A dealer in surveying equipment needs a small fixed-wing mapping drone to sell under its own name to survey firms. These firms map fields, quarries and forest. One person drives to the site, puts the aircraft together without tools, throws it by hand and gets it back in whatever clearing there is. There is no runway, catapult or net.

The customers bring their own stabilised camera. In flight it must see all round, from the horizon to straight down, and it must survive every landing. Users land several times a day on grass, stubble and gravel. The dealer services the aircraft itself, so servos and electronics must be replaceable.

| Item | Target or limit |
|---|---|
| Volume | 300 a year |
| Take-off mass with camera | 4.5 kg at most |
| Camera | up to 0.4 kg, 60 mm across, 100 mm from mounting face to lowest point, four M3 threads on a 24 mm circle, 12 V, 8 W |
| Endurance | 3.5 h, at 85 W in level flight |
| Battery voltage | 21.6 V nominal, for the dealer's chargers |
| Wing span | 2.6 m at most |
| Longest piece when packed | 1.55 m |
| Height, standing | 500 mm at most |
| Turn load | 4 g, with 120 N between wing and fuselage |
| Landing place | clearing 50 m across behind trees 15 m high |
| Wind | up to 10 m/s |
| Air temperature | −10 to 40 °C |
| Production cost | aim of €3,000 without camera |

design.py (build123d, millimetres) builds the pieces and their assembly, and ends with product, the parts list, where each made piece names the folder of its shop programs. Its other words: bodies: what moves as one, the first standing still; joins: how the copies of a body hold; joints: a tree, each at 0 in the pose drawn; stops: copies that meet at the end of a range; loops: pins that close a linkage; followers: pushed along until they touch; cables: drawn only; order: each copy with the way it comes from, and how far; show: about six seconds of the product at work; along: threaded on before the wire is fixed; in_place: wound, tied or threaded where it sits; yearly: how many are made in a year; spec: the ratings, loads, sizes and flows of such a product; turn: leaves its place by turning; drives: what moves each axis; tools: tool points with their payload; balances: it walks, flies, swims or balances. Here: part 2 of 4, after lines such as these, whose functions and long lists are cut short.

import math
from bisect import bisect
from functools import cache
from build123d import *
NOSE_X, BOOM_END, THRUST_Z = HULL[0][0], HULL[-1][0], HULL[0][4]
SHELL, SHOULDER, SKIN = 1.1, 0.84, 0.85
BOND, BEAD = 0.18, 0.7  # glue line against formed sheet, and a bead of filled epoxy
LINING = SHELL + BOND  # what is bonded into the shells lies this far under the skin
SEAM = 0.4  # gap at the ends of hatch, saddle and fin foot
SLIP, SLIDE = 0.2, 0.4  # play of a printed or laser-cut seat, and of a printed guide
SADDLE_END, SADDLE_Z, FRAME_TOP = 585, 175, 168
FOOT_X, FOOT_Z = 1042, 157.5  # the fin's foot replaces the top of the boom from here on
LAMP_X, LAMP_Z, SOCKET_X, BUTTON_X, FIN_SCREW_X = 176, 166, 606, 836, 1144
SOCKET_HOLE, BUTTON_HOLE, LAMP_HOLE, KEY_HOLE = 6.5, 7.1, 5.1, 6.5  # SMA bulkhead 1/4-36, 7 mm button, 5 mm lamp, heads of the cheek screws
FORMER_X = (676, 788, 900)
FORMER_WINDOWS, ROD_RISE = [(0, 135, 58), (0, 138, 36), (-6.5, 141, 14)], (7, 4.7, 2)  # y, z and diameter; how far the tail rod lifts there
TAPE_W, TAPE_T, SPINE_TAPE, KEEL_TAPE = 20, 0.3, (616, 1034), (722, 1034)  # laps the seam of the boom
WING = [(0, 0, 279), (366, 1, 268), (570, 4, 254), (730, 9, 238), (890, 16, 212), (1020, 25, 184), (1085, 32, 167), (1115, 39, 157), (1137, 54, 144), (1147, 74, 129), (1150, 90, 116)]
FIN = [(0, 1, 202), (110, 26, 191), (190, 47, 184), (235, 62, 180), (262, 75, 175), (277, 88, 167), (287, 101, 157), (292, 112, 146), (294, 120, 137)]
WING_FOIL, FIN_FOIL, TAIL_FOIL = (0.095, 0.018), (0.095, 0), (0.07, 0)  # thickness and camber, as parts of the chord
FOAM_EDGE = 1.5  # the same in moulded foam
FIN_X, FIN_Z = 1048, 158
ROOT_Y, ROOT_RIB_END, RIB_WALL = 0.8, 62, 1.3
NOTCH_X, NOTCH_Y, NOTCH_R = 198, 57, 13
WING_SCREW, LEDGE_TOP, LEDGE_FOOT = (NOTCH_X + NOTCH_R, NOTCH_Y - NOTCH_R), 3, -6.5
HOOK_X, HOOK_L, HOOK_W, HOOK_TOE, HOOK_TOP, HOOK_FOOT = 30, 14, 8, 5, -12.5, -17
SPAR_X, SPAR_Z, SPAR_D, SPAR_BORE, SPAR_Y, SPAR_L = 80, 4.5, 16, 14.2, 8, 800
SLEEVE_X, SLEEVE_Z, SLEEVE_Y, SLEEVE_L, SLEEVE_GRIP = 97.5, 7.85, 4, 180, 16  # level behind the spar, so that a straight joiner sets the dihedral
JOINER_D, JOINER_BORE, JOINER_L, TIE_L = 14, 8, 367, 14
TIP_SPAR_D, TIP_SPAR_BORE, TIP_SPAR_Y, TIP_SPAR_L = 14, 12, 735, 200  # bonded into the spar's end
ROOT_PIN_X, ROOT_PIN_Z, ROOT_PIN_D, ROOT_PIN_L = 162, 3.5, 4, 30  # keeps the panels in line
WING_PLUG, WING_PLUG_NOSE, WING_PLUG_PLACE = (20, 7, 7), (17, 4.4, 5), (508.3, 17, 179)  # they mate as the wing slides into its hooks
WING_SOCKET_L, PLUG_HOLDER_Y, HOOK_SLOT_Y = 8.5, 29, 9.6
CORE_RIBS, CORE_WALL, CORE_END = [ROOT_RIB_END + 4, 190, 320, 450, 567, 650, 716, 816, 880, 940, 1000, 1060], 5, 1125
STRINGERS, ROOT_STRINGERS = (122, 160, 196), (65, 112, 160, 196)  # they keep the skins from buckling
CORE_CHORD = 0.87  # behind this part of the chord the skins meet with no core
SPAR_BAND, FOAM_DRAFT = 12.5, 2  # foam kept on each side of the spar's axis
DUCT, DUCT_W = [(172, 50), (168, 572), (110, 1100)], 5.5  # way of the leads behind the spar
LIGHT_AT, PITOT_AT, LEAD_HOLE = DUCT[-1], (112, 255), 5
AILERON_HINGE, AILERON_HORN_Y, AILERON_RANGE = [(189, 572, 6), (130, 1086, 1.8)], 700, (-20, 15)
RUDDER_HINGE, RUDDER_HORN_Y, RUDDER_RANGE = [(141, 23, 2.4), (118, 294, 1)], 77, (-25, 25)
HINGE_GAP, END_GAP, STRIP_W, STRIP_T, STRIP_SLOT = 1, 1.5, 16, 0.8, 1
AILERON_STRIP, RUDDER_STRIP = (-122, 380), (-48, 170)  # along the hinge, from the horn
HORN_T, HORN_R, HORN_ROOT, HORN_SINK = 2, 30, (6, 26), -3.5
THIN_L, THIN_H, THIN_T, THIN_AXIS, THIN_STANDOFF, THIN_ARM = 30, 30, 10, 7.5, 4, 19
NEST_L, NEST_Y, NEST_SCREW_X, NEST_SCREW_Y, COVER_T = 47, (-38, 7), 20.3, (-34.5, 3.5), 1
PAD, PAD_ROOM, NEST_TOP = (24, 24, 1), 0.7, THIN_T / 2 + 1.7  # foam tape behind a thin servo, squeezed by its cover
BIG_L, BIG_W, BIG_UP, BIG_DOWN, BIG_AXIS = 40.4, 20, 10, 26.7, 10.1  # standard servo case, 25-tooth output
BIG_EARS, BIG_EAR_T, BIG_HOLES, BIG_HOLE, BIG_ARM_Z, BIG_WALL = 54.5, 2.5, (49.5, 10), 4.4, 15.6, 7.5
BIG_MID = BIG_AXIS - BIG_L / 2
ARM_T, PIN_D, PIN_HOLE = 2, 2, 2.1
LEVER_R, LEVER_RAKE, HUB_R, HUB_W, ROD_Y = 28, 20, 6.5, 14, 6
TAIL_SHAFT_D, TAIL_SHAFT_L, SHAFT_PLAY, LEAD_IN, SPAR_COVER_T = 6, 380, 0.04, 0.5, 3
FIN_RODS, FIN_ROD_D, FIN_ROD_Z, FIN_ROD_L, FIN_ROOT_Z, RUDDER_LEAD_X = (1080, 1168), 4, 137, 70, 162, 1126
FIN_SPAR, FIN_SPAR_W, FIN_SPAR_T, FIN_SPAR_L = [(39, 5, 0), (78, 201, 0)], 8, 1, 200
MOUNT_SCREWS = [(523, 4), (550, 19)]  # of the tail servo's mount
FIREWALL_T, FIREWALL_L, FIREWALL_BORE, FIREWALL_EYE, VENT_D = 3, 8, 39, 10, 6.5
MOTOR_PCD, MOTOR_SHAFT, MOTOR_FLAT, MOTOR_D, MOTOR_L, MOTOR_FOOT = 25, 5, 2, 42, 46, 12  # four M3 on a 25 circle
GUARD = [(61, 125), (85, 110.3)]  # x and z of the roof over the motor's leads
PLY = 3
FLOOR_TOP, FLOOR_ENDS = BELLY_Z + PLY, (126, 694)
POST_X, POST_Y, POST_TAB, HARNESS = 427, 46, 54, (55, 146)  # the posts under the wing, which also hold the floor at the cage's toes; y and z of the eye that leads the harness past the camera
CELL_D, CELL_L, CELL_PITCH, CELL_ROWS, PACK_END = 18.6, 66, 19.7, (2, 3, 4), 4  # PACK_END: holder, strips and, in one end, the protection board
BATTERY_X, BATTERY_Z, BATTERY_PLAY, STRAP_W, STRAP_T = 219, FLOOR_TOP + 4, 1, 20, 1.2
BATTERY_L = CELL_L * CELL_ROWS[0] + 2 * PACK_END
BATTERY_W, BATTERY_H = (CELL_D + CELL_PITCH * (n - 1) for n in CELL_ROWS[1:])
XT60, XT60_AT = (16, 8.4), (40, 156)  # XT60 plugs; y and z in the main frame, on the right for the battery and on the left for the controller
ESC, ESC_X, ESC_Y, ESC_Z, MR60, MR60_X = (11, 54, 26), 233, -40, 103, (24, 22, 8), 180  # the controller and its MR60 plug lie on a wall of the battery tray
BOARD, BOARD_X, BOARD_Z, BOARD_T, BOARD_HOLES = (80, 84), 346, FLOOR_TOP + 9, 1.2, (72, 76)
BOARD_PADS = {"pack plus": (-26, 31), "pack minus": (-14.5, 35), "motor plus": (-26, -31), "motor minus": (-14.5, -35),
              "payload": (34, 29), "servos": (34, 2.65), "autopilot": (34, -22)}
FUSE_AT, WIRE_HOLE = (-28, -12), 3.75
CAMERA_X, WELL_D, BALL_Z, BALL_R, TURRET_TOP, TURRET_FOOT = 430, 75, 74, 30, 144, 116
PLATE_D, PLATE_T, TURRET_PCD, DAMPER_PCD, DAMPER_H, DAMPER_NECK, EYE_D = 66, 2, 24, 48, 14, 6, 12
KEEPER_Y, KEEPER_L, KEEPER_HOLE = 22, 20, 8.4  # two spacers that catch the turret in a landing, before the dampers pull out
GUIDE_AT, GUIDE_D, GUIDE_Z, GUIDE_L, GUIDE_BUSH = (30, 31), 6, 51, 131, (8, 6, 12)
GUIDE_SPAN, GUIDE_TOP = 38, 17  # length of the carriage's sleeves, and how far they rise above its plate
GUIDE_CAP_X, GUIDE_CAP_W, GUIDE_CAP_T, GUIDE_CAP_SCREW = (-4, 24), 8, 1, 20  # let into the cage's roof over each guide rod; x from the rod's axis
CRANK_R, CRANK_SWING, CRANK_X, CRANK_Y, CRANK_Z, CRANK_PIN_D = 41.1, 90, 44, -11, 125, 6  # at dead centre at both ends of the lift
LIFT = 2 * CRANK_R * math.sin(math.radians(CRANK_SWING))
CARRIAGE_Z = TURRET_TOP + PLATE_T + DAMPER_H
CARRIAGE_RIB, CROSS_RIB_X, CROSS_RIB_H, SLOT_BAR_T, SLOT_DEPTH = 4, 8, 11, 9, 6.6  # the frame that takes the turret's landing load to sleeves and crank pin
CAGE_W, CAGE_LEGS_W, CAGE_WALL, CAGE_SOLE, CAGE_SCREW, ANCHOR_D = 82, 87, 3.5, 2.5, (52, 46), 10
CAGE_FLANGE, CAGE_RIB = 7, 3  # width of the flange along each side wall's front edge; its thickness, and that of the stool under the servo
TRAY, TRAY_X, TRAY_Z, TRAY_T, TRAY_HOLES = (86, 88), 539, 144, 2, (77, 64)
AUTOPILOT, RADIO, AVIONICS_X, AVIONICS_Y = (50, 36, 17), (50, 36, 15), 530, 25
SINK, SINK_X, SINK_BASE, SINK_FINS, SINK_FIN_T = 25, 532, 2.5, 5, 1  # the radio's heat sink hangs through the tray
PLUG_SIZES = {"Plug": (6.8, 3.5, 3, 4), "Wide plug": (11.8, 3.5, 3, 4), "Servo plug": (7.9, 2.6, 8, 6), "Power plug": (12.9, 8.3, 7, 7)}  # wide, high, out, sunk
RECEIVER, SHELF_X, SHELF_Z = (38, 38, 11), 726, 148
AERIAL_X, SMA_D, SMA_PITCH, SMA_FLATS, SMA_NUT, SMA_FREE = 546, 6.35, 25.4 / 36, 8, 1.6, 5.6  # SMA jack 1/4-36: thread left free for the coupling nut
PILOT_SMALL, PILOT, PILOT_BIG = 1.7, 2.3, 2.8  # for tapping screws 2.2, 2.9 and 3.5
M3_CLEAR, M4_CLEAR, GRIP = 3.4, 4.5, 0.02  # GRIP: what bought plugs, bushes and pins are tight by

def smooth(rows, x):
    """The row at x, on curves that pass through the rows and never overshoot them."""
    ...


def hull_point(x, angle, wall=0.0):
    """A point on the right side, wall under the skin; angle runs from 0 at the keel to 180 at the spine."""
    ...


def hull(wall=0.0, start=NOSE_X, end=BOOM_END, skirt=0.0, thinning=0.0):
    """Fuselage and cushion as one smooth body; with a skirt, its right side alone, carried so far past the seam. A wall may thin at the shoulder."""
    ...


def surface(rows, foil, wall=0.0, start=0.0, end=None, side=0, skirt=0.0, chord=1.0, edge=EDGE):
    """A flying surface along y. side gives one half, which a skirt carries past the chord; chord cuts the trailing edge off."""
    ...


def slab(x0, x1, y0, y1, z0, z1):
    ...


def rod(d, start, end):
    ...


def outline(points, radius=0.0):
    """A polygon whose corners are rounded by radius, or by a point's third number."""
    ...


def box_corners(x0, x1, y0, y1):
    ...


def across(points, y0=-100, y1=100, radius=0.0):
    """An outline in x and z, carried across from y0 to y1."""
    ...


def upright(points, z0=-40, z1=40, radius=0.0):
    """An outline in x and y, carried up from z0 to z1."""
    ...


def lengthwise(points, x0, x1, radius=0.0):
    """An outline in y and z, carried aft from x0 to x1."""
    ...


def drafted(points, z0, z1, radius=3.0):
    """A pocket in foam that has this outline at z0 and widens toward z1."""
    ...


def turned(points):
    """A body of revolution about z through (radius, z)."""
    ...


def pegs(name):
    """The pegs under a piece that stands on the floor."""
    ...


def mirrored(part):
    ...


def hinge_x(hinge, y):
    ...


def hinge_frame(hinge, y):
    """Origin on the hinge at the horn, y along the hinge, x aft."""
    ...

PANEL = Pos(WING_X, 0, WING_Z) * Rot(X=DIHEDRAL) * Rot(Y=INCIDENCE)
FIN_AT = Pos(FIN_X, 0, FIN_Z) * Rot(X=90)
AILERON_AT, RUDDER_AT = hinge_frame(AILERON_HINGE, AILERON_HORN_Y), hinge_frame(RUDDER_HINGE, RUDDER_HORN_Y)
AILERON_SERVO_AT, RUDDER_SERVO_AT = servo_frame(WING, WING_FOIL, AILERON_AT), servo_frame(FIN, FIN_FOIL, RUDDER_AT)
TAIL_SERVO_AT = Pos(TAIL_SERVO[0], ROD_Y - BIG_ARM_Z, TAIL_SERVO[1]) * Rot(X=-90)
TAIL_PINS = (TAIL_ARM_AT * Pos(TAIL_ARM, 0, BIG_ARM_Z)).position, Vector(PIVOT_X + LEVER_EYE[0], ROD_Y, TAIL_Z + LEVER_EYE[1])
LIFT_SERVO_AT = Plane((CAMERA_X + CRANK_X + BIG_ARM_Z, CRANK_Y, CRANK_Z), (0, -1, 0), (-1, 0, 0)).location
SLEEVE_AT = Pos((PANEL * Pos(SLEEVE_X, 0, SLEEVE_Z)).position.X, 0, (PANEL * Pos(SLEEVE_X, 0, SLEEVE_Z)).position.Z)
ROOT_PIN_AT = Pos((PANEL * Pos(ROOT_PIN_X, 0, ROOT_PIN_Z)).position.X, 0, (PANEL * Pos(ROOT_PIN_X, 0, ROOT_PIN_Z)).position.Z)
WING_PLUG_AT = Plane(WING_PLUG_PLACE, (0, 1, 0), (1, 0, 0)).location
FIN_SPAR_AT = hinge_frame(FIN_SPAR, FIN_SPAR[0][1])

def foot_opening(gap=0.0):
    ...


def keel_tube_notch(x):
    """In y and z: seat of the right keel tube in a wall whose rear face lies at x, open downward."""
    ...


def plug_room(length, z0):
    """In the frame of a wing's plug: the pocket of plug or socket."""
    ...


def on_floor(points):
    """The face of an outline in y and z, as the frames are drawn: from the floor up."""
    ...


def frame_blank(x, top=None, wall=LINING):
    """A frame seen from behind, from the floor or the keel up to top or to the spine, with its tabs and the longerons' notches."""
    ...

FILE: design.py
def boom_former(n):
    """Keeps the boom round and its halves in line, and the keel tubes from buckling; the last one guides the tail rod"""
    x, (y, z, window), half = FORMER_X[n], FORMER_WINDOWS[n], TAPE_W / 2 + 0.5
    rod_z, notch = tail_rod_z(x + PLY / 2), keel_tube_notch(x + PLY)
    with BuildPart() as former:
        with BuildSketch():
            add(frame_blank(x))
            add(on_floor(box_corners(-half, half, FLOOR_TOP + 5, 200)) - frame_blank(x, wall=LINING + TAPE_T + 0.1), mode=Mode.SUBTRACT)  # seam tapes
            with Locations((y, z - FLOOR_TOP)):
                Circle(window / 2, mode=Mode.SUBTRACT)
            add(on_floor([(*p, 1) for p in box_corners(ROD_Y - 3.5, ROD_Y + 3.5, rod_z - 3.7, rod_z + ROD_RISE[n] + 3)]), mode=Mode.SUBTRACT)
            add([on_floor([(side * v, *rest) for v, *rest in notch]) for side in (1, -1)], mode=Mode.SUBTRACT)
        extrude(amount=PLY)
    return former.part


def make_front_former():
    return boom_former(0)


def make_middle_former():
    return boom_former(1)


def make_rear_former():
    return boom_former(2)


def make_wing_post():
    """Carries the wing's weight from the saddle down to the floor in a landing"""
    with BuildPart() as post:
        with BuildSketch():
            add(frame_blank(POST_X, SADDLE_Z))
            add(outline(box_corners(-100, POST_Y, -10, 200)), mode=Mode.SUBTRACT)
            with Locations((HARNESS[0], HARNESS[1] - FLOOR_TOP)):
                SlotOverall(14, 7, rotation=90, mode=Mode.SUBTRACT)
        extrude(amount=PLY)
    return post.part


def make_receiver_shelf():
    x0, x1, top = SHELF_X - RECEIVER[0] / 2, SHELF_X + RECEIVER[0] / 2, SHELF_Z + RIB_WALL
    with BuildPart() as shelf:  # in the boom, far from aerials, servos and power leads; its flanges are bonded to the shells
        add(hull(LINING, 670, 790) & slab(x0, x1, -100, 100, SHELF_Z - 16, top))
        add(hull(LINING + RIB_WALL, 670, 790) & slab(x0 - 1, x1 + 1, -100, 100, SHELF_Z - 19, SHELF_Z), mode=Mode.SUBTRACT)
        add(rod(22, (SHELF_X, 0, SHELF_Z - 1), (SHELF_X, 0, top)), mode=Mode.SUBTRACT)
    return shelf.part


def firewall_radii():
    """The cone that is bonded into the nose."""
    return [round(min(math.hypot(p.Y, p.Z - THRUST_Z) for p in (hull_point(x, a, SHELL + SLIP) for a in range(0, 181, 15))), 1) for x in (NOSE_X, NOSE_X + FIREWALL_L)]


def make_firewall():
    front, back = firewall_radii()
    with BuildPart() as firewall:
        add(turned([(FIREWALL_EYE / 2, 0), (front, 0), (back, FIREWALL_L), (FIREWALL_BORE / 2, FIREWALL_L), (FIREWALL_BORE / 2, FIREWALL_T), (FIREWALL_EYE / 2, FIREWALL_T)]))
        with PolarLocations(MOTOR_PCD / 2, 4):
            Hole(M3_CLEAR / 2)
        with PolarLocations(MOTOR_PCD / 2, 4, 45):
            Hole(VENT_D / 2)
    return firewall.part


def make_lead_guard():
    """Holds the motor's leads on the keel, clear of its bell; they slip in from the left"""
    def band(below, y0, y1):
        return across([*((x, z + RIB_WALL) for x, z in GUARD), *((x, z - below) for x, z in GUARD[::-1])], y0, y1)

    with BuildPart() as guard:
        add([band(0, -7.5, 11), band(10, 6, 11), band(1, -7.5, -6.2)])
        add(hull(LINING, NOSE_X, 130), mode=Mode.INTERSECT)
    return guard.part


# ======== Inside the pod

def make_battery_tray():
    """Flared walls guide the pack in; the rear one is a beam from shell to shell, and a wall on the left carries the motor controller."""
    here = Pos(-BATTERY_X, 0, -FLOOR_TOP)
    x, y, seat, flare = BATTERY_L / 2 + BATTERY_PLAY, BATTERY_W / 2 + BATTERY_PLAY, BATTERY_Z - FLOOR_TOP, 3
    top, half = seat + 16, STRAP_W / 2 + 0.5
    wall = MR60_X - MR60[0] / 2 - BATTERY_X, ESC_X + ESC[1] / 2 - BATTERY_X
    with BuildPart() as tray:
        add(across([(-x - 2, 0), (x + 2, 0), (x + 2, top - 8), (x + flare + 1, top), (-x - flare - 1, top), (-x - 2, top - 8)])
            & lengthwise([(-y - 1.5, 0), (y + 1.5, 0), (y + 1.5, top - 8), (y + flare + 1, top), (-y - flare - 1, top), (-y - 1.5, top - 8)], -100, 100))
        add(here * hull(LINING, 270, 610) & slab(x, x + 2, -100, 100, 0, top))
        flanges = here * hull(SHELL + BOND / 2, 270, 610) & slab(x - 9, x + 5, -100, 100, top - 12, top)  # glued to the shells
        add(flanges.cut(here * hull(LINING + RIB_WALL, 270, 610)))
        add([slab(*wall, ESC_Y, ESC_Y + RIB_WALL, 0, ESC_Z + ESC[2] / 2 - FLOOR_TOP), *(slab(v - 1, v + 1, ESC_Y, -y, 0, seat + 3) for v in (wall[0] + 1, -half - 2, half + 2, wall[1] - 1))])
        add(across([(-x, seat), (x, seat), (x, top - 7), (x + flare, top), (x + flare, top + 1), (-x - flare, top + 1), (-x - flare, top), (-x, top - 7)])
            & lengthwise([(-y, seat), (y, seat), (y, top - 7), (y + flare, top), (y + flare, top + 1), (-y - flare, top + 1), (-y - flare, top), (-y, top - 7)], -100, 100), mode=Mode.SUBTRACT)
        add([upright(box_corners(a, b, -y + 5, y - 5), -1, 10, 6) for a, b in ((-x + 8, -half - 3), (half + 3, x - 8))], mode=Mode.SUBTRACT)
        add(across([(-x + 14, 40), (-x + 26, seat + 3, 5), (x - 26, seat + 3, 5), (x - 14, 40)], -y - 5, y + 5), mode=Mode.SUBTRACT)
        add([slab(-half, half, -y - 5, y + 5, -1, STRAP_T + 0.6), *(slab(-half, half, *sorted((side * BATTERY_W / 2, side * (y + 5))), 0, 40) for side in (1, -1))],
            mode=Mode.SUBTRACT)  # the strap passes under the tray and up both sides
        add([here * peg for peg in pegs("battery tray")])
    return tray.part


def make_battery():
    with BuildPart() as pack:
        with BuildSketch(Plane.YZ):
            with Locations((0, BATTERY_H / 2)):
                with GridLocations(CELL_PITCH, CELL_PITCH, *CELL_ROWS[1:]):
                    Circle(CELL_D / 2 - 0.01)
                RectangleRounded(BATTERY_W - 6, BATTERY_H - 6, 6)  # shrink sleeve
        extrude(amount=BATTERY_L / 2 - 2, both=True)
        with BuildSketch(Plane.YZ.offset(-BATTERY_L / 2), Plane.YZ.offset(BATTERY_L / 2 - PACK_END)):
            with Locations((0, BATTERY_H / 2)):
                RectangleRounded(BATTERY_W, BATTERY_H, CELL_D / 2 - 1)  # cell holders
        extrude(amount=PACK_END)
    return pack.part


def make_battery_strap():
    low, high = STRAP_T + 0.6, BATTERY_Z - FLOOR_TOP + BATTERY_H
    with BuildPart() as strap:
        with BuildSketch(Plane.YZ):
            for grow, mode in ((STRAP_T, Mode.ADD), (0, Mode.SUBTRACT)):
                y = BATTERY_W / 2 + grow
                add(outline([(-y, low - grow), (y, low - grow), (y, high + grow, CELL_D / 2 + grow), (-y, high + grow, CELL_D / 2 + grow)]), mode=mode)
        extrude(amount=STRAP_W / 2, both=True)
    return strap.part


def xt60(grow, z0, z1):
    w, h = XT60[0] / 2 + grow, XT60[1] / 2 + grow
    return upright([(-w, -h), (w - 2.5, -h), (w, 2.5 - h), (w, h - 2.5), (w - 2.5, h), (-w, h)], z0, z1)


def make_xt60_socket():
    with BuildPart() as socket:
        add(xt60(0, -6, 10))
        add(slab(-XT60[0] / 2 - 3, XT60[0] / 2 + 3, -XT60[1] / 2, XT60[1] / 2, PLY, PLY + 2))  # flange
        add(xt60(-1, -7, 1), mode=Mode.SUBTRACT)
    return socket.part


def make_xt60_plug():
    with BuildPart() as plug:
        add([xt60(GRIP - 1, -6, 1), xt60(0, -15, -6)])
    return plug.part


def make_motor_controller():
    with BuildPart() as controller:
        Box(*ESC)
        fillet(controller.edges().filter_by(Axis.Y), 2)
        with Locations(*[(-ESC[0] / 2, 0, z) for z in range(-8, 9, 4)]):
            Box(3, ESC[1] - 14, 2, mode=Mode.SUBTRACT)  # heat sink
    return controller.part


def make_power_board():
    with BuildPart() as board:
        with BuildSketch():
            RectangleRounded(*BOARD, 3)
            with GridLocations(*BOARD_HOLES, 2, 2):
                Circle(1.6, mode=Mode.SUBTRACT)
            with Locations(*list(BOARD_PADS.values())[:4]):
                Circle(WIRE_HOLE / 2, mode=Mode.SUBTRACT)
            with Locations(FUSE_AT):
                Circle(1.2, mode=Mode.SUBTRACT)  # peg of the fuse holder
        extrude(amount=BOARD_T)
    return board.part


def make_board_carrier():
    with BuildPart() as carrier:
        with BuildSketch():
            RectangleRounded(BOARD_HOLES[0] + 7, BOARD_HOLES[1] + 7, 3.5)
            RectangleRounded(BOARD_HOLES[0] - 7, BOARD_HOLES[1] - 7, 6, mode=Mode.SUBTRACT)
        extrude(amount=1.5)
        with GridLocations(*BOARD_HOLES, 2, 2):
            Cylinder(3.2, BOARD_Z - FLOOR_TOP, align=(Align.CENTER, Align.CENTER, Align.MIN))
            Hole(PILOT / 2)
        add([Pos(-BOARD_X, 0, -FLOOR_TOP) * peg for peg in pegs("board carrier")])
    return carrier.part


def servo_screws():
    """A standard servo's four ear holes, in its own frame."""
    return [(BIG_MID + x * BIG_HOLES[0] / 2, y * BIG_HOLES[1] / 2) for x in (-1, 1) for y in (-1, 1)]


def servo_wall():
    """The plate that a standard servo is screwed to, and its window, the notch for its lead and the pilot holes, in the servo's frame."""
    x, y = BIG_L / 2 + 0.25, BIG_W / 2 + 0.25
    plate = slab(BIG_MID - BIG_EARS / 2 - 2, BIG_MID + BIG_EARS / 2 + 2, -BIG_W / 2 - 3, BIG_W / 2 + 3, -BIG_WALL, 0)
    window = [slab(BIG_MID - x, BIG_MID + x, -y, y, -10, 1), slab(0, BIG_MID + x + 1.8, -2.1, 2.1, -10, 1)]
    return plate, [*window, *(rod(PILOT_BIG, (x, y, -10), (x, y, 1)) for x, y in servo_screws())]


def make_camera_cage():
    """Two screws hold it, and its legs locate it in the floor; the guide rods stand in its feet and its roof, under screwed caps."""
    here = Pos(-CAMERA_X, 0, -FLOOR_TOP)
    back, y, (gx, gy), (sx, sy) = CRANK_X + BIG_ARM_Z, CAGE_W / 2, GUIDE_AT, CAGE_SCREW
    roof, foot, axis, sole, wall = CARRIAGE_Z + GUIDE_TOP + 2 - FLOOR_TOP, GUIDE_Z - FLOOR_TOP, CRANK_Z - FLOOR_TOP, CAGE_SOLE, 1.6
    top, brow, boss, flange = roof + CAGE_WALL, gx - GUIDE_D / 2 - 4, GUIDE_D / 2 + 2.5, y + CAGE_FLANGE
    toe, front, left, shelf = POST_X + PLY + 1 - CAMERA_X, 50, CRANK_Y - BIG_AXIS, axis - BIG_W / 2
    plate, cuts = servo_wall()
    with BuildPart() as cage:
        add(across([(toe, 0), (back + 2, 0), (back + 2, top), (brow, top)], -y, y))
        add(across([(toe, 0), (toe + CAGE_RIB, 0), (brow + CAGE_RIB, top), (brow, top)])
            & lengthwise([(-flange, 0), (flange, 0), (flange, top - 16), (y, top), (-y, top), (-flange, top - 16)], -10, back))  # tapers under the saddle
        add(upright([(toe, -flange, 0), (sx, -sy - 5.5), (back + 2, -sy - 3), (back + 2, sy + 3), (sx, sy + 5.5), (toe, flange, 0)], 0, sole, 3))
        add([slab(-10, back, wall - y, y - wall, sole, roof), slab(-10, gx + 12, wall - y, y - wall, -1, sole), upright([(gx + 12, wall - y), (front, -33), (front, 33), (gx + 12, y - wall)], -1, sole)], mode=Mode.SUBTRACT)
        for side in (1, -1):  # legs, which reach down through the floor
            add(across([(gx - 10, 1), (gx - boss, foot - 1.5), (gx + boss, foot - 1.5), (gx + 11, 1)], *sorted((side * (y - wall), side * CAGE_LEGS_W / 2))))
            add([slab(gx - boss, gx + boss, *sorted((side * gy, side * y)), foot - 1.5, foot + 4), rod(2 * boss, (gx, side * gy, foot - 1.5), (gx, side * gy, foot + 4))])
        add(upright(box_corners(0, back - 6, 8 - gy, gy - 8), roof - 1, roof + 10, 6), mode=Mode.SUBTRACT)
        add([lengthwise(box_corners(*window), back - 1, back + 10, 6)
             for window in ((left + 5, left + BIG_L - 5, 8, axis - 19), (-28, 28, axis + 19, roof - 6))], mode=Mode.SUBTRACT)
        add([here * LIFT_SERVO_AT * plate, slab(back, back + 5, -y, y, axis - 13, axis + 13)])
        add(across([(front, sole), (back, sole), (back, shelf), (front + LEAD_IN, shelf), (front, shelf - LEAD_IN)], left, left + BIG_L)
            - slab(front, back, left + CAGE_RIB, left + BIG_L - CAGE_RIB, sole, shelf - CAGE_RIB))  # the servo's case rests on this stool, which spares its ears in a landing
        add([here * LIFT_SERVO_AT * cut for cut in cuts], mode=Mode.SUBTRACT)
        add([rod(d, (x, side * v, z0), (x, side * v, z1)) for side in (1, -1)
             for d, x, v, z0, z1 in ((GUIDE_D + SLIP / 2, gx, gy, foot, roof + 10), (M4_CLEAR, sx, sy, -1, sole),
                                     (PILOT_SMALL, gx + GUIDE_CAP_SCREW, gy, roof - 1, top + 1))], mode=Mode.SUBTRACT)
        add([slab(gx + GUIDE_CAP_X[0] - SLIP / 2, gx + GUIDE_CAP_X[1] + SLIP / 2, side * gy - (GUIDE_CAP_W + SLIP) / 2, side * gy + (GUIDE_CAP_W + SLIP) / 2, foot + GUIDE_L, top + 1)
             for side in (1, -1)], mode=Mode.SUBTRACT)  # seats of the caps
    return cage.part


def make_guide_cap():
    """Holds a guide rod down in the cage; with both caps off, the rods draw out and free carriage and servo"""
    with BuildPart() as cap:
        add(upright(box_corners(*GUIDE_CAP_X, -GUIDE_CAP_W / 2, GUIDE_CAP_W / 2), 0, GUIDE_CAP_T, 1))
        add(rod(2.4, (GUIDE_CAP_SCREW, 0, -1), (GUIDE_CAP_SCREW, 0, GUIDE_CAP_T + 1)), mode=Mode.SUBTRACT)
    return cap.part


def make_floor_anchor():
    """Bonded through the floor from below, with an M4 insert; its top lies on z = 0."""
    r = ANCHOR_D / 2
    return turned([(2.5, 0), (r, 0), (r, -PLY), (r + 3, -PLY), (r + 3, -PLY - 1.5), (r, -PLY - 1.5), (r, -8), (2.1, -8), (2.1, -6), (2.5, -6)])


def make_carriage():
    """The sleeve on the right, where the crank pushes, has a bush in each end and guides it; the slotted one on the left only keeps it from turning."""
    gx, gy = GUIDE_AT
    slot_z, back, low, rib = CRANK_Z + LIFT / 2 - CARRIAGE_Z, CRANK_X - 1.6, GUIDE_TOP - GUIDE_SPAN, CARRIAGE_RIB / 2
    near, reach = CRANK_R * math.cos(math.radians(CRANK_SWING)), CRANK_Y + CRANK_R + 7.5
    with BuildPart() as carriage:
        with BuildSketch():
            Circle(PLATE_D / 2)
            add(outline([(0, -gy - 1), (gx, -gy - 4), (back, -gy), (back, reach), (gx, gy + 4), (0, gy + 1)]))
            Circle(EYE_D, mode=Mode.SUBTRACT)
            with PolarLocations(DAMPER_PCD / 2, 4, 45):
                Circle(DAMPER_NECK / 2, mode=Mode.SUBTRACT)
        extrude(amount=PLATE_T)
        add(slab(back - SLOT_BAR_T, back, -gy, reach, 0, GUIDE_TOP))
        add(slab(CROSS_RIB_X, gx, -gy, gy, 0, CROSS_RIB_H) - upright(box_corners(CROSS_RIB_X + CARRIAGE_RIB, back, rib - gy, gy - rib), radius=4))
        for side in (1, -1):
            add(across([(-10, 0), (16, -9, 12), (gx - 6, low), (gx, low), (gx, 0), (back, 0), (back, GUIDE_TOP), (gx - 6, GUIDE_TOP), (-10, PLATE_T + 3)],
                       side * gy - rib, side * gy + rib))  # its gusset clears the payload plate
            add(rod(GUIDE_BUSH[2] + 1, (gx, side * gy, low), (gx, side * gy, GUIDE_TOP)))
            add(upright(box_corners(-9, 9, *sorted((side * (KEEPER_Y - 8), side * gy))), 0, 2 * PLATE_T))
            add(rod(KEEPER_HOLE, (0, side * KEEPER_Y, 0), (0, side * KEEPER_Y, 2 * PLATE_T)), mode=Mode.SUBTRACT)
        with BuildSketch(Plane.XY.offset(low)):
            with Locations((gx, gy)):
                Circle(GUIDE_BUSH[0] / 2)
            with Locations((gx, -gy)):
                SlotCenterToCenter(1, GUIDE_D + SLIDE, rotation=90)
        extrude(amount=GUIDE_SPAN, mode=Mode.SUBTRACT)
        with BuildSketch(Plane.YZ.offset(back)):
            with Locations((CRANK_Y + (near + CRANK_R) / 2, slot_z)):
                SlotCenterToCenter(CRANK_R - near + 2, CRANK_PIN_D + SLIDE)
        extrude(amount=-SLOT_DEPTH, mode=Mode.SUBTRACT)
    return carriage.part


def make_payload_plate():
    with BuildPart() as plate:
        with BuildSketch():
            Circle(PLATE_D / 2)
            Circle(EYE_D / 2, mode=Mode.SUBTRACT)
            with Locations(*PolarLocations(TURRET_PCD / 2, 4), *PolarLocations(KEEPER_Y, 2, 90)):
                Circle(M3_CLEAR / 2, mode=Mode.SUBTRACT)
            with PolarLocations(DAMPER_PCD / 2, 4, 45):
                Circle(DAMPER_NECK / 2, mode=Mode.SUBTRACT)
        extrude(amount=PLATE_T)
    return plate.part


def make_damper():
    neck, h = DAMPER_NECK / 2, DAMPER_H / 2
    half = [(1.5, h + PLATE_T + 1.5), (neck + 0.5, h + PLATE_T + 1.5), (neck + 1.3, h + PLATE_T), (neck, h + PLATE_T), (neck, h), (4.5, h)]
    return turned([*half, (7.5, 0, 6), *[(r, -z) for r, z in half[::-1]]])


def make_turret_base():
    foot = TURRET_FOOT - TURRET_TOP
    with BuildPart() as base:
        add(turned([(0, 0), (17, 0), (17, foot + 24), (BALL_R, foot + 24, 2), (BALL_R, foot), (10.1, foot), (10.1, foot + 8), (0, foot + 8)]))
        with PolarLocations(TURRET_PCD / 2, 4):
            Hole(1.5, 6)
    return base.part


def make_turret_fork():
    top = TURRET_FOOT - BALL_Z - 0.4
    with BuildPart() as fork:
        add(across([(-BALL_R, top), (-BALL_R, top - 8), (-12, -12, 9), (12, -12, 9), (BALL_R, top - 8), (BALL_R, top)], -40, 40))
        add(rod(2 * BALL_R, (0, 0, -20), (0, 0, top)), mode=Mode.INTERSECT)
        add(rod(2 * BALL_R + 3, (0, -22, 0), (0, 22, 0)), mode=Mode.SUBTRACT)
        add(slab(-40, 40, -22, 22, -20, top - 12), mode=Mode.SUBTRACT)
        add(rod(10.1, (0, -27, 0), (0, 27, 0)), mode=Mode.SUBTRACT)
        add(rod(20, (0, 0, top), (0, 0, top + 8.3)))  # pan motor's rotor
    return fork.part


LENSES = [(-7, 20), (11, 11)]  # y and diameter of the daylight and thermal windows


def make_turret_head():
    with BuildPart() as head:
        Sphere(BALL_R, rotation=(90, 0, 0))
        add(slab(-40, 40, -21.8, 21.8, -22, 40), mode=Mode.INTERSECT)
        add(rod(10, (0, -26.8, 0), (0, 26.8, 0)))
        add([rod(d, (0, y, -23), (0, y, -19)) for y, d in LENSES], mode=Mode.SUBTRACT)
    return head.part


def make_lens(d):
    return turned([(0, 0), (d / 2, 0), (d / 2, -1.5), (d / 4, -2.4), (0, -2.6)])


def make_avionics_cradle():
    """Four posts for the tray, on a frame that is open aft."""
    (x, y), top = (v / 2 for v in TRAY_HOLES), TRAY_Z - FLOOR_TOP
    with BuildPart() as cradle:
        with BuildSketch():
            RectangleRounded(2 * x + 7, 2 * y + 7, 3.5)
            with Locations((10, 0)):
                RectangleRounded(2 * x + 13, 2 * y - 7, 5, mode=Mode.SUBTRACT)
        extrude(amount=1.6)
        with GridLocations(*TRAY_HOLES, 2, 2):
            Cylinder(3, top, align=(Align.CENTER, Align.CENTER, Align.MIN))
        add([rod(PILOT, (a * x, b * y, top - 10), (a * x, b * y, top)) for a in (1, -1) for b in (1, -1)], mode=Mode.SUBTRACT)
        add([rod(3.8, (a * x, b * y, -1), (a * x, b * y, top - 9)) for a in (1, -1) for b in (1, -1)], mode=Mode.SUBTRACT)
        add([Pos(-TRAY_X, 0, -FLOOR_TOP) * peg for peg in pegs("cradle")])
    return cradle.part


def make_servo_mount():
    """Wall of the tail servo: two pegs locate it, and it lifts out with the servo once two upright screws are undone."""
    here, ((x0, y0), (x1, y1)) = Pos(0, 0, -FLOOR_TOP), MOUNT_SCREWS
    plate, cuts = servo_wall()
    (near, back, low), (far, face, _) = (box := (here * TAIL_SERVO_AT * plate).bounding_box()).min, box.max
    with BuildPart() as mount:
        add(upright([(near, face - 16), (far, face - 16), (far, face + 4), (x1 + 5, y1 + 6, 4), (x1 - 5, y1 + 6, 4), (near, y0 + 5, 4)], 0, CAGE_SOLE))
        add([slab(near, far, face - 3, face, 0, low), here * TAIL_SERVO_AT * plate, *(here * peg for peg in pegs("servo mount"))])
        add(across(box_corners(near + 12, far - 12, 8, low - 4), face - 4, face + 1, 6), mode=Mode.SUBTRACT)
        add([lengthwise([(face - 16, 0), (face, 0), (face, low + 1), (back - 2, low + 1)], x, x + 3) for x in (near, far - 3)])  # gussets
        add([*(here * TAIL_SERVO_AT * cut for cut in cuts), *(rod(M4_CLEAR, (x, y, 0), (x, y, CAGE_SOLE)) for x, y in MOUNT_SCREWS)], mode=Mode.SUBTRACT)
    return mount.part


def make_avionics_tray():
    """It tapers with the pod, so that it lifts out under the saddle; fences square autopilot and radio to the aircraft."""
    x, y, rear = TRAY[0] / 2, TRAY[1] / 2, TRAY_HOLES[1] / 2 + 4
    with BuildPart() as tray:
        with BuildSketch():
            add(outline([(-x, -y), (0, -y), (x, -rear), (x, rear), (0, y), (-x, y)], 4))
            with GridLocations(*TRAY_HOLES, 2, 2):
                Circle(1.6, mode=Mode.SUBTRACT)
            with Locations((AVIONICS_X - TRAY_X, -AVIONICS_Y)):
                RectangleRounded(32, 20, 5, mode=Mode.SUBTRACT)
            with Locations((SINK_X - TRAY_X, AVIONICS_Y)):
                RectangleRounded(SINK + 2, SINK + 2, 2, mode=Mode.SUBTRACT)
            with Locations((TRAY[0] / 2 - 15, 0)):
                RectangleRounded(16, 48, 5, mode=Mode.SUBTRACT)  # way of the tail servo's lead
        extrude(amount=TRAY_T)
        with BuildSketch(Plane.XY.offset(TRAY_T)):
            Rectangle(2 * x, 2 * rear)
            with Locations((AVIONICS_X - TRAY_X, 0)):
                Rectangle(AUTOPILOT[0] + SLIP + 2 * RIB_WALL, 2 * y, mode=Mode.INTERSECT)
                Rectangle(2 * x, 2 * AVIONICS_Y - AUTOPILOT[1] - SLIP - 2 * RIB_WALL, mode=Mode.SUBTRACT)
                with GridLocations(0, 2 * AVIONICS_Y, 1, 2):
                    Rectangle(AUTOPILOT[0] + SLIP, AUTOPILOT[1] + SLIP, mode=Mode.SUBTRACT)
        extrude(amount=2.5)
    return tray.part


def socket_row(way, ports):
    """Kind of plug and place of the sockets in one face of a unit."""
    return {name: (kind, Plane(at, (0, 1, 0), way).location) for name, kind, *at in ports}


REAR, FRONT, LID = AUTOPILOT[0] / 2, -AUTOPILOT[0] / 2, AUTOPILOT[2]
AUTOPILOT_PORTS = {
    **socket_row((1, 0, 0), [("tail servo", "Servo plug", REAR, -8, 7), ("rudder", "Servo plug", REAR, 2, 7), ("receiver", "Plug", REAR, 12, 12), ("button", "Plug", REAR, 12, 5)]),
    **socket_row((-1, 0, 0), [("motor", "Servo plug", FRONT, -12, 6), ("lift", "Servo plug", FRONT, -2, 6), ("lamp", "Plug", FRONT, -12, 12), ("power", "Plug", FRONT, -3, 12),
                              ("camera", "Plug", FRONT, 12, 12)]),
    **socket_row((0, 0, 1), [("servo power", "Power plug", 4, -9.5, LID), ("left aileron", "Servo plug", 1, 3, LID), ("right aileron", "Servo plug", 1, 12, LID),
                             ("left wing", "Plug", 9, 3, LID), ("right wing", "Plug", 9, 12, LID), ("radio", "Plug", 19, 12, LID)]),
}
RADIO_PORTS = {
    **socket_row((-1, 0, 0), [("power", "Plug", -RADIO[0] / 2, 12, 5), ("camera", "Wide plug", -RADIO[0] / 2, 10, 11)]),
    **socket_row((0, 0, 1), [("autopilot", "Plug", 19, -12, RADIO[2])]),
}


def plug_body(kind, grow=0.0):
    width, height, out, sunk = PLUG_SIZES[kind]
    w, h = width / 2 + grow, height / 2 + grow
    return upright([(-w, -h), (w, -h), (w, h - 1), (w - 1, h), (-w, h)], -sunk, out)  # the cut corner is its key


def make_plug(kind):
    with BuildPart() as plug:
        add(plug_body(kind, GRIP))
    return plug.part


def make_autopilot():
    with BuildPart() as unit:
        Box(*AUTOPILOT, align=(Align.CENTER, Align.CENTER, Align.MIN))
        chamfer(unit.edges().group_by(Axis.Z)[-1], 1)
        add([at * plug_body(kind) for kind, at in AUTOPILOT_PORTS.values()], mode=Mode.SUBTRACT)
    return unit.part

def make_radio():
    with BuildPart() as unit:
        Box(*RADIO, align=(Align.CENTER, Align.CENTER, Align.MIN))
        with Locations(*[(0, y, RADIO[2]) for y in range(-5, 12, 4)]):
            Box(RADIO[0] - 12, 2, 4, mode=Mode.SUBTRACT)  # cooling fins
        add([at * plug_body(kind) for kind, at in RADIO_PORTS.values()], mode=Mode.SUBTRACT)
        add([rod(4, (RADIO[0] / 2, y, 7), (RADIO[0] / 2 + 3, y, 7)) for y in (-12, -2)])  # coaxial sockets
    return unit.part


def make_heat_sink():
    """Its base lies on z = 0, and its fins hang down and run fore and aft"""
    pitch = (SINK - SINK_FIN_T) / (SINK_FINS - 1)
    with BuildPart() as sink:
        Box(SINK, SINK, SINK_BASE, align=(Align.CENTER, Align.CENTER, Align.MAX))
        with GridLocations(0, pitch, 1, SINK_FINS):
            Box(SINK, SINK_FIN_T, SINK, align=(Align.CENTER, Align.CENTER, Align.MAX))
    return sink.part


def make_receiver():
    with BuildPart() as unit:
        with BuildSketch():
            RectangleRounded(*RECEIVER[:2], 5)
        extrude(amount=RECEIVER[2] - 4)
        Box(25, 25, RECEIVER[2], align=(Align.CENTER, Align.CENTER, Align.MIN))  # ceramic patch
    return unit.part


def make_aerial():
    with BuildPart() as aerial:
        add(across([(-8, 0), (8, 0), (8, 9, 2), (-8, 12, 2)], -17, 17))
        add([rod(SOCKET_HOLE - 0.15, (0, 0, -6), (0, 0, 0)), rod(4, (7, 0, 6), (44, 0, 6))])
    return aerial.part


def make_aerial_socket():
    """Its hexagon is bonded under the seam, and a nut on the skin clamps both shells to it."""
    under, top = -LINING - 0.15, SMA_NUT + SMA_FREE
    with BuildPart() as socket:
        add(turned([(0, -9), (2, -9), (2, under), (SMA_D / 2, under), (SMA_D / 2, top), (2.3, top), (2.3, top - 2), (0, top - 2)]))
        with BuildSketch(Plane.XY.offset(under)):
            RegularPolygon(SMA_FLATS / 2, 6, major_radius=False)
        extrude(amount=-2)
    return socket.part


def make_arming_button():
    return turned([(0, -12), (3.3, -12), (3.3, -5), (3.95, -2), (3.95, -1.6), (3.5, -1.6), (3.5, 0), (5.5, 0), (5.5, 2.5), (4, 2.5), (4, 4.5, 1), (0, 4.5)])


def make_status_lamp():
    with BuildPart() as lamp:
        add(turned([(0, 0), (2.9, 0), (2.9, 1), (2.5, 1), (2.5, 8.6, 2.4), (0, 8.6)]))
        with GridLocations(2.5, 0, 2, 1):
            Box(0.5, 0.5, 4, align=(Align.CENTER, Align.CENTER, Align.MAX))  # leads
    return lamp.part


# ======== Wing

def notch_outline(grow=0.0):
    return [(NOTCH_X - grow, -10), (NOTCH_X - grow, NOTCH_Y + grow, NOTCH_R + grow), (300, NOTCH_Y + grow), (300, -10)]


def aileron_bay():
    y0, y1 = AILERON_HINGE[0][1] - END_GAP, AILERON_HINGE[1][1] + END_GAP
    return [(hinge_x(AILERON_HINGE, y0) - HINGE_GAP / 2, y0, 1.6), (hinge_x(AILERON_HINGE, y1) - HINGE_GAP / 2, y1, 1.6), (290, y1), (290, y0)]


def nest_corners(grow=0.0):
    return box_corners(-NEST_L / 2 - grow, NEST_L / 2 + grow, NEST_Y[0] - grow, NEST_Y[1] + grow)


def servo_bay(grow):
    """The aileron servo's frame, seen from below in the panel."""
    return [tuple((AILERON_SERVO_AT * Pos(THIN_AXIS + x, y, -THIN_T / 2)).position)[:2] for x, y in nest_corners(grow)]


def skin_openings(side, pitot=False):
    """What is routed out of an upper (1) or lower (-1) skin, seen along z."""
    faces = {"notch": outline(notch_outline()), "aileron bay": outline(aileron_bay())}
    if side < 0:
        faces["servo bay"] = outline(servo_bay(0.5), 2)
        faces["way of the hook"] = outline(box_corners(HOOK_X - HOOK_TOE - 2, HOOK_X + HOOK_L + 2, -10, HOOK_W + 4), 2)
        faces["way of the plug"] = outline(box_corners(DUCT[0][0] + 1, DUCT[0][0] + 19, -10, PLUG_HOLDER_Y + 3), 2)
        for what, at in (("lead of the tip light", LIGHT_AT), ("lead of the pitot", PITOT_AT))[:1 + pitot]:
            faces[what] = Pos(*at) * Face(Wire.make_circle(LEAD_HOLE / 2))
    return faces


@cache
def wing_skin(side, pitot=False):
    with BuildPart() as skin:
        add(surface(WING, WING_FOIL, start=-12, side=side, skirt=2))
        add(slab(-20, 320, ROOT_Y + RIB_WALL + BOND, 1200, *sorted((side * BOND / 2, side * 40))), mode=Mode.INTERSECT)
        add(surface(WING, WING_FOIL, SKIN, -16, side=side, skirt=4), mode=Mode.SUBTRACT)
        extrude(Compound(list(skin_openings(side, pitot).values())).faces(), 40, dir=(0, 0, 1), both=True, mode=Mode.SUBTRACT)
    return skin.part


def make_upper_skin_right():
    return wing_skin(1)


def make_upper_skin_left():
    return mirrored(wing_skin(1))


def make_lower_skin_right():
    return wing_skin(-1, pitot=True)


def make_lower_skin_left():
    return mirrored(wing_skin(-1))


def core_block():
    with BuildPart() as block:
        add(surface(WING, WING_FOIL, SKIN + BOND, 30, chord=CORE_CHORD))
        add(slab(-20, 320, ROOT_RIB_END + BOND, CORE_END, -40, 40), mode=Mode.INTERSECT)
    return block.part


def channel(width, floor, y0, y1):
    """A round-bottomed channel along y with drafted sides, open at the top."""
    lean = 30 * math.tan(math.radians(FOAM_DRAFT))
    return across([(-width / 2 - lean, floor + 30), (-width / 2, floor, width / 2 - 0.01), (width / 2, floor, width / 2 - 0.01), (width / 2 + lean, floor + 30)], y0, y1)


def core_hollows():
    """Cells between ribs and stringers, channels and the aileron's bay: all open at the top."""
    def front(y):
        _, nose, tail = smooth(WING, y)
        return nose + 0.045 * (tail - nose) + 2

    def rear(y, outer):
        return hinge_x(AILERON_HINGE, y) - 13 if outer else smooth(WING, y)[2] - 44

    hollows, half, spar_end = [], CORE_WALL / 2, TIP_SPAR_Y + TIP_SPAR_L
    for a, b in zip(CORE_RIBS, CORE_RIBS[1:]):
        y0, y1, outer = a + half, b - half, b > AILERON_HINGE[0][1]
        webs = [(x, half) for x in (ROOT_STRINGERS if a < SLEEVE_L else STRINGERS) if x < rear(y1, outer) - 12]
        if a > SLEEVE_L:
            webs.insert(0, (SPAR_X, SPAR_BAND if a < spar_end else half))
        fronts = [(front(y0), front(y1)), *((x + w, x + w) for x, w in webs)]
        backs = [*((x - w, x - w) for x, w in webs), (rear(y0, outer), rear(y1, outer))]
        cells = [[(f1, y1), (f0, y0), (b0, y0), (b1, y1)] for (f0, f1), (b0, b1) in zip(fronts, backs)]
        hollows += [drafted(cell, -12, 25, 4) for cell in cells[:1 if a < AILERON_HORN_Y < b else None]]
    hollows.append(Pos(SPAR_X) * channel(SPAR_D - 0.3, SPAR_Z - SPAR_D / 2, 40, SPAR_Y + SPAR_L + 1))
    hollows.append(Pos(SPAR_X) * channel(TIP_SPAR_D - 0.3, SPAR_Z - TIP_SPAR_D / 2, SPAR_L, spar_end + 1))
    hollows.append(Pos(*PITOT_AT) * Rot(Z=-90) * channel(DUCT_W, 0, 0, DUCT[0][0] - PITOT_AT[0]))
    hollows.append(drafted(box_corners(SPAR_X - 9, SLEEVE_X + 9, ROOT_RIB_END - 6, ROOT_RIB_END + 14), SPAR_Z - SPAR_D / 2 - 0.2, 25))
    for a, b in zip(DUCT, DUCT[1:]):
        hollows.append(hinge_frame([(*a, 0), (*b, 0)], a[1]) * channel(DUCT_W, 0, -2, math.dist(a, b)))
    hollows.append(Pos(*LIGHT_AT, 0) * drafted(box_corners(-4, 4, -4, 4), -12, 25))
    hollows.append(drafted(servo_bay(-0.1), -9, 25, 1.5))
    hollows.append(AILERON_SERVO_AT * drafted(box_corners(8, 22, NEST_Y[0] - 22, NEST_Y[0] + 4), -9, 25))  # servo lead
    hollows.append(drafted([p[:2] for p in aileron_bay()], -9, 25, 1.5))
    hollows.append(AILERON_AT * drafted(box_corners(-STRIP_W / 2 - 0.3, 5, AILERON_STRIP[0] - 1, AILERON_STRIP[1] + 1), -STRIP_T / 2, 20, 0.5))
    return hollows


@cache
def make_core_right():
    with BuildPart() as core:  # closed-cell foam
        add(core_block())
        add(core_hollows(), mode=Mode.SUBTRACT)
    return core.part


def make_core_left():
    return mirrored(make_core_right())


def along_sleeve(d, y0, y1):
    return PANEL.inverse() * SLEEVE_AT * rod(d, (0, y0, 0), (0, y1, 0))


@cache
def make_root_rib_right():
    """Ties spar and sleeve together at the root, and holds the panel on the saddle"""
    y0, y1, (sx, sy) = ROOT_Y, ROOT_RIB_END, WING_SCREW
    with BuildPart() as rib:
        add(surface(WING, WING_FOIL, SKIN + BEAD, y0, y1, chord=CORE_CHORD))
        add(surface(WING, WING_FOIL, 0, -12, 30) & slab(-20, 320, y0, y0 + RIB_WALL, -40, 40))  # the skins butt against this face
        cells = [upright(box_corners(a, b, c, y1 - RIB_WALL), radius=3)
                 for a, b, c in ((5, SPAR_X - 0.6, y0 + RIB_WALL), (SPAR_X + 0.6, SLEEVE_X - 0.6, SPAR_Y + SLEEVE_GRIP),
                                 (SLEEVE_X + 0.6, ROOT_PIN_X - 0.6, y0 + RIB_WALL), (ROOT_PIN_X + 0.6, NOTCH_X - 2, y0 + RIB_WALL))]
        add([cell.cut(rod(SPAR_D + 2.2, (SPAR_X, 0, SPAR_Z), (SPAR_X, 70, SPAR_Z)), along_sleeve(SPAR_D + 2.2, 0, 70)) for cell in cells], mode=Mode.SUBTRACT)
        add([rod(d, (x, 0, SPAR_Z), (x, 70, SPAR_Z)) for x, d in ((57, 16), (122, 17), (145, 15))], mode=Mode.SUBTRACT)
        add(upright(notch_outline(-SLIP)), mode=Mode.SUBTRACT)
        # ledge of the wing screw, down to the saddle
        add(upright([(NOTCH_X + 0.4, sy - NOTCH_R + 1), (sx + 12, sy - NOTCH_R + 1, 10), (sx + 12, NOTCH_Y - 0.4), (NOTCH_X + 0.4, NOTCH_Y - 0.4, NOTCH_R)], LEDGE_FOOT, 0))
        add(upright([(NOTCH_X - 2, sy - NOTCH_R + 1), (sx + 12, sy - NOTCH_R + 1, 10), (sx + 12, NOTCH_Y + 2), (NOTCH_X - 2, NOTCH_Y + 2)], -2, LEDGE_TOP))
        add(rod(5.5, (sx, sy, -20), (sx, sy, 20)), mode=Mode.SUBTRACT)
        add(upright(box_corners(NOTCH_X + 2, sx + 10, sy - NOTCH_R + 3, NOTCH_Y - 2), -10, 0.5, 9).cut(rod(11, (sx, sy, -20), (sx, sy, 20))), mode=Mode.SUBTRACT)
        # hook under the saddle's front beam
        add(across([(HOOK_X, 6), (HOOK_X, HOOK_TOP), (HOOK_X - HOOK_TOE + 1.5, HOOK_TOP), (HOOK_X - HOOK_TOE, HOOK_TOP - 1), (HOOK_X - HOOK_TOE, HOOK_FOOT),
                    (HOOK_X + HOOK_L - 6, HOOK_FOOT), (HOOK_X + HOOK_L, -8), (HOOK_X + HOOK_L, 6)], y0, y0 + HOOK_W))
        add([rod(SPAR_D + 0.3, (SPAR_X, SPAR_Y, SPAR_Z), (SPAR_X, 70, SPAR_Z)), along_sleeve(SPAR_D + 0.3, -5, 70)], mode=Mode.SUBTRACT)
        add(rod(8, (DUCT[0][0], y1 - 5, 3), (DUCT[0][0], y1 + 1, 3)), mode=Mode.SUBTRACT)
        # holder of the plug, whose bevel centres the wing's rear in the saddle, and socket of the root pin
        level, (face, middle, z), bore = PANEL.inverse(), WING_PLUG_PLACE, (ROOT_PIN_D + SLIP) / 2
        add(slab(ROOT_PIN_X, NOTCH_X - 1, y0, PLUG_HOLDER_Y + 2, -3, -1.5))
        add(level * lengthwise([(middle - 11.5, z - 5.5), (PLUG_HOLDER_Y - 2, z - 5.5), (PLUG_HOLDER_Y, z - 3.5), (PLUG_HOLDER_Y, z + 9.7), (middle - 11.5, z + 9.3)], face + 2, face + 8.6))
        add([level * WING_PLUG_AT * cut for cut in (plug_room(WING_PLUG[2] + 0.3, 0), slab(-6, 6, 0, 12, 3.3, WING_PLUG[2] + 0.3))], mode=Mode.SUBTRACT)
        add(level * ROOT_PIN_AT * rod(8, (0, 1.2, 0), (0, ROOT_PIN_L / 2 + 2, 0)))
        add(level * ROOT_PIN_AT * Rot(X=-90) * turned([(0, 0), (bore + 1.5, 0), (bore, 1.5), (bore, ROOT_PIN_L / 2 + SLIDE), (0, ROOT_PIN_L / 2 + SLIDE)]), mode=Mode.SUBTRACT)
    return rib.part


def make_root_rib_left():
    return mirrored(make_root_rib_right())


def tie_frame():
    """In the panel: origin on the spar, z along it, x toward the sleeve's outer end; and the distance between the two."""
    end, middle = ((PANEL.inverse() * SLEEVE_AT * Pos(0, SLEEVE_Y + SLEEVE_L - back)).position for back in (0, TIE_L / 2))
    toward = Vector(middle.X - SPAR_X, 0, middle.Z - SPAR_Z)
    return Plane((SPAR_X, end.Y + 0.25 - TIE_L, SPAR_Z), toward, (0, 1, 0)).location, toward.length


def make_spar_tie():
    """Holds the sleeve's outer end to the spar, and stops the joiner"""
    gap = tie_frame()[1]
    with BuildPart() as tie:
        with BuildSketch():
            with Locations((gap / 2, 0)):
                SlotCenterToCenter(gap, SPAR_D + 3.6)
            Circle(SPAR_D / 2 + 0.15, mode=Mode.SUBTRACT)
        extrude(amount=TIE_L + RIB_WALL)
        add(rod(SPAR_D + 0.7, (gap, 0, 0), (gap, 0, TIE_L)), mode=Mode.SUBTRACT)
    return tie.part


def make_tube(d, bore, length, lead_in=0.0):
    with BuildPart() as tube:
        with BuildSketch():
            Circle(d / 2)
            if bore:
                Circle(bore / 2, mode=Mode.SUBTRACT)
        extrude(amount=length)
        if lead_in:
            chamfer(tube.edges().filter_by(GeomType.CIRCLE).group_by(SortBy.RADIUS)[-1], lead_in)
    return tube.part


def make_wing_plug():
    (w, h, length), (nose_w, nose_h, reach) = WING_PLUG, WING_PLUG_NOSE
    with BuildPart() as plug:
        add([slab(-w / 2, w / 2, -h / 2, h / 2, 0.3, length + 0.3), slab(-nose_w / 2, nose_w / 2, -nose_h / 2, nose_h / 2, -reach, 1)])
        chamfer(plug.edges().group_by(Axis.Z)[0], 1)
    return plug.part


def make_wing_socket():
    (w, h, _), (nose_w, nose_h, reach) = WING_PLUG, WING_PLUG_NOSE
    with BuildPart() as socket:
        Box(w, h, WING_SOCKET_L, align=(Align.CENTER, Align.CENTER, Align.MAX))
        Box(nose_w + 0.3, nose_h + 0.3, 2 * reach + 1, mode=Mode.SUBTRACT)
        chamfer(socket.faces().sort_by(Axis.Z)[-1].inner_wires()[0].edges(), 0.7)
    return socket.part


def bevelled_nose(swing):
    """All that lies behind a control surface's nose, which is bevelled for its swing."""
    up, down = (HINGE_GAP / 2 + 30 * math.tan(math.radians(abs(v) + 2)) for v in swing)
    return across([(up, 30), (HINGE_GAP / 2, STRIP_SLOT / 2), (HINGE_GAP / 2, -STRIP_SLOT / 2), (down, -30), (130, -30), (130, 30)], -200, 460)


def control_slots(strip):
    """Slots for the hinge strip and the horn, open toward the nose."""
    return [slab(-5, STRIP_W / 2 + 0.2, strip[0] - 1, strip[1] + 1, -STRIP_SLOT / 2 + 0.02, STRIP_SLOT / 2 - 0.02),
            slab(-5, HORN_ROOT[1] + 0.1, -HORN_T / 2 - 0.05, HORN_T / 2 + 0.05, -20, HORN_SINK)]


def aileron_block():
    with BuildPart() as block:
        add(surface(WING, WING_FOIL, start=500, edge=FOAM_EDGE))
        add(slab(0, 300, AILERON_HINGE[0][1], AILERON_HINGE[1][1], -40, 40), mode=Mode.INTERSECT)
    return AILERON_AT.inverse() * block.part


def rudder_block():
    with BuildPart() as block:
        add(surface(FIN, FIN_FOIL, edge=FOAM_EDGE))
        add(slab(0, 300, RUDDER_HINGE[0][1], 400, -40, 40), mode=Mode.INTERSECT)
    return RUDDER_AT.inverse() * block.part


def control_surface(block, swing, strip):
    with BuildPart() as flap:
        add(block)
        add(bevelled_nose(swing), mode=Mode.INTERSECT)
        add(control_slots(strip), mode=Mode.SUBTRACT)
    return flap.part


@cache
def make_aileron_right():
    return control_surface(aileron_block(), AILERON_RANGE, AILERON_STRIP)


def make_aileron_left():
    return mirrored(make_aileron_right())


def make_rudder():
    return control_surface(rudder_block(), RUDDER_RANGE, RUDDER_STRIP)


def make_hinge_strip(strip):
    with BuildPart() as tape:  # aramid tape
        with BuildSketch():
            Rectangle(STRIP_W, strip[1] - strip[0])
        extrude(amount=STRIP_T)
    return tape.part


def make_aileron_hinge():
    return make_hinge_strip(AILERON_STRIP)


def make_rudder_hinge():
    return make_hinge_strip(RUDDER_STRIP)


def make_horn(eye=PIN_HOLE):
    with BuildPart() as horn:
        with BuildSketch():
            add(outline([(HORN_ROOT[0], HORN_SINK), (HORN_ROOT[1], HORN_SINK), (HORN_ROOT[1], -10), (14, -13, 10), (1.5, -HORN_R - 2.6), (-2.6, -HORN_R + 1.5), (HORN_ROOT[0], -12)]))
            with Locations((0, -HORN_R)):
                Circle(3.2)
                if eye:
                    Circle(eye / 2, mode=Mode.SUBTRACT)
        extrude(amount=HORN_T)
    return horn.part


def nest_screws():
    return [(x, y) for x in (-NEST_SCREW_X, NEST_SCREW_X) for y in NEST_SCREW_Y]


def nest_hollows():
    """Room for a thin servo, its arm, its lead and the cover's screws; the same for either hand."""
    top, x = THIN_T / 2, THIN_L / 2 + SLIP
    return [slab(-x, x, -THIN_STANDOFF - THIN_H - SLIP, SLIP - THIN_STANDOFF, -10, top + PAD_ROOM), slab(-17.5, 17.5, -2.2, 4, -10, top - 1),
            slab(-12, 12, -5, 0, -10, top - 1), slab(-12, 12, NEST_Y[0] - 3, NEST_Y[0] + 5, -2.5, 2.5),
            *(rod(PILOT_SMALL, (a, b, -10), (a, b, 2)) for a, b in nest_screws())]


def make_servo_frame():
    with BuildPart() as frame:
        add(upright(nest_corners(), -THIN_T / 2, NEST_TOP, 2))
        add(nest_hollows(), mode=Mode.SUBTRACT)
        add([slab(x - 2.5, x + 2.5, NEST_SCREW_Y[0] + 4, NEST_SCREW_Y[1] - 7, -10, THIN_T / 2) for x in (-19.5, 19.5)], mode=Mode.SUBTRACT)
    return frame.part


def make_servo_cover():
    with BuildPart() as cover:
        with BuildSketch():
            add(outline(nest_corners(), 2))
            SlotOverall(36, 3.6, mode=Mode.SUBTRACT)
            with Locations(*nest_screws()):
                Circle(1.2, mode=Mode.SUBTRACT)
        extrude(amount=COVER_T)
    return cover.part


def make_block(size):
    with BuildPart() as block:
        Box(*size, align=(Align.CENTER, Align.CENTER, Align.MAX))
    return block.part


def make_tip_light():
    return turned([(0, 0), (6, 0), (6, 1), (4.5, 4, 3), (0, 4)])


def make_pitot():
    with BuildPart() as pitot:  # outside the propeller's wash
        add(upright(box_corners(-11, 11, -6, 6), -4, 0, 5))
        add([across([(-6, -2), (7, -2), (2, -16), (-8, -16)], -1.5, 1.5), rod(4, (-135, 0, -15), (3, 0, -15))])
        add(rod(1.6, (-136, 0, -15), (-120, 0, -15)), mode=Mode.SUBTRACT)
    return pitot.part


# ======== Tail

def tail_rod_z(x):
    (x0, _, z0), (x1, _, z1) = TAIL_PINS
    return z0 + (z1 - z0) * (x - x0) / (x1 - x0)


def rod_way(y0, y1):
    """The room that the tailplane's rod sweeps, open downward."""
    top = [(x, tail_rod_z(x) + 5.3) for x in (FOOT_X, BOOM_END + 5)]
    return across([(FOOT_X, 144), *top, (BOOM_END + 5, FOOT_Z - 3), (FIN_SCREW_X, FOOT_Z - 3)], y0, y1)


def fin_bosses(grow=0.0):
    """What rises from the foot into the fin: the sockets of the two rods and the boss of the screw."""
    tops = [*((x, FIN_ROD_Z + FIN_ROD_L + 2) for x in FIN_RODS), (FIN_SCREW_X, FIN_ROOT_Z + 7)]
    return [rod(7 + 2 * grow, (x, 0, FOOT_Z), (x, 0, top + grow)) for x, top in tops]


def rudder_lead_way(top, right):
    return upright(box_corners(RUDDER_LEAD_X - 5, RUDDER_LEAD_X + 5, -2.8, right), FOOT_Z - 1, top, 1)  # the servo's plug passes


def make_fin_foot():
    with BuildPart() as foot:
        add(FIN_AT * surface(FIN, FIN_FOIL, start=-4, end=30, edge=FOAM_EDGE) & slab(1000, 1300, -40, 40, FOOT_Z, FIN_ROOT_Z))
        add(hull(0, 1000, BOOM_END) & across(foot_opening(SEAM)))
        add(fin_bosses())
        add(rod_way(ROD_Y - 3.2, 20) & slab(FIN_RODS[0] - 12, 1300, 0, 30, 0, 200), mode=Mode.SUBTRACT)
        add([rod_way(ROD_Y - 3.2, ROD_Y + 3.2) & slab(0, 1300, 0, 30, 0, FOOT_Z + 1.2), slab(FIN_RODS[0] + 5, 1300, ROD_Y - 3.2, 30, 0, FIN_ROOT_Z)], mode=Mode.SUBTRACT)
        add([rod(FIN_ROD_D + SLIP, (x, 0, FOOT_Z), (x, 0, FIN_ROD_Z + FIN_ROD_L + 0.8)) for x in FIN_RODS], mode=Mode.SUBTRACT)
        add([rod(d, (FIN_SCREW_X, 0, FOOT_Z), (FIN_SCREW_X, 0, FOOT_Z + depth)) for d, depth in ((4, 4), (3.2, 9))], mode=Mode.SUBTRACT)  # M3 insert
        add(rudder_lead_way(FIN_ROOT_Z, 1.6), mode=Mode.SUBTRACT)
    return foot.part


def fin_block():
    return surface(FIN, FIN_FOIL, start=-4, edge=FOAM_EDGE)


def fin_hollows():
    """In the fin's frame: what opens toward its root, toward the rudder, and toward its right side."""
    here, low, top = FIN_AT.inverse(), RUDDER_HINGE[0][1] - END_GAP, FIN[-1][0] + 40
    nest = RUDDER_SERVO_AT * Pos(THIN_AXIS) * Rot(Y=180)
    root = [slab(-60, 260, -60, FIN_ROOT_Z - FIN_Z, -14, 14), *(here * boss for boss in fin_bosses(0.05)), here * rudder_lead_way(FIN_Z + RUDDER_HORN_Y - 30, 3.6)]
    aft = [upright([(hinge_x(RUDDER_HINGE, low) - HINGE_GAP / 2, low), (260, low), (260, top), (hinge_x(RUDDER_HINGE, top) - HINGE_GAP / 2, top)], -14, 14),
           RUDDER_AT * slab(-STRIP_W / 2 - 0.2, 1, RUDDER_STRIP[0] - 1, RUDDER_STRIP[1] + 1, 0.02 - STRIP_SLOT / 2, STRIP_SLOT / 2 - 0.02)]
    side = [nest * drafted(nest_corners(-0.1), -NEST_TOP, 20, 1.9), here * rod_way(ROD_Y - 3.6, 20),
            FIN_SPAR_AT * Rot(Y=180) * drafted(box_corners(-FIN_SPAR_T / 2, FIN_SPAR_T / 2, -3, FIN_SPAR_L + 0.5), -FIN_SPAR_W / 2, 20, 0.3)]
    return root, aft, side
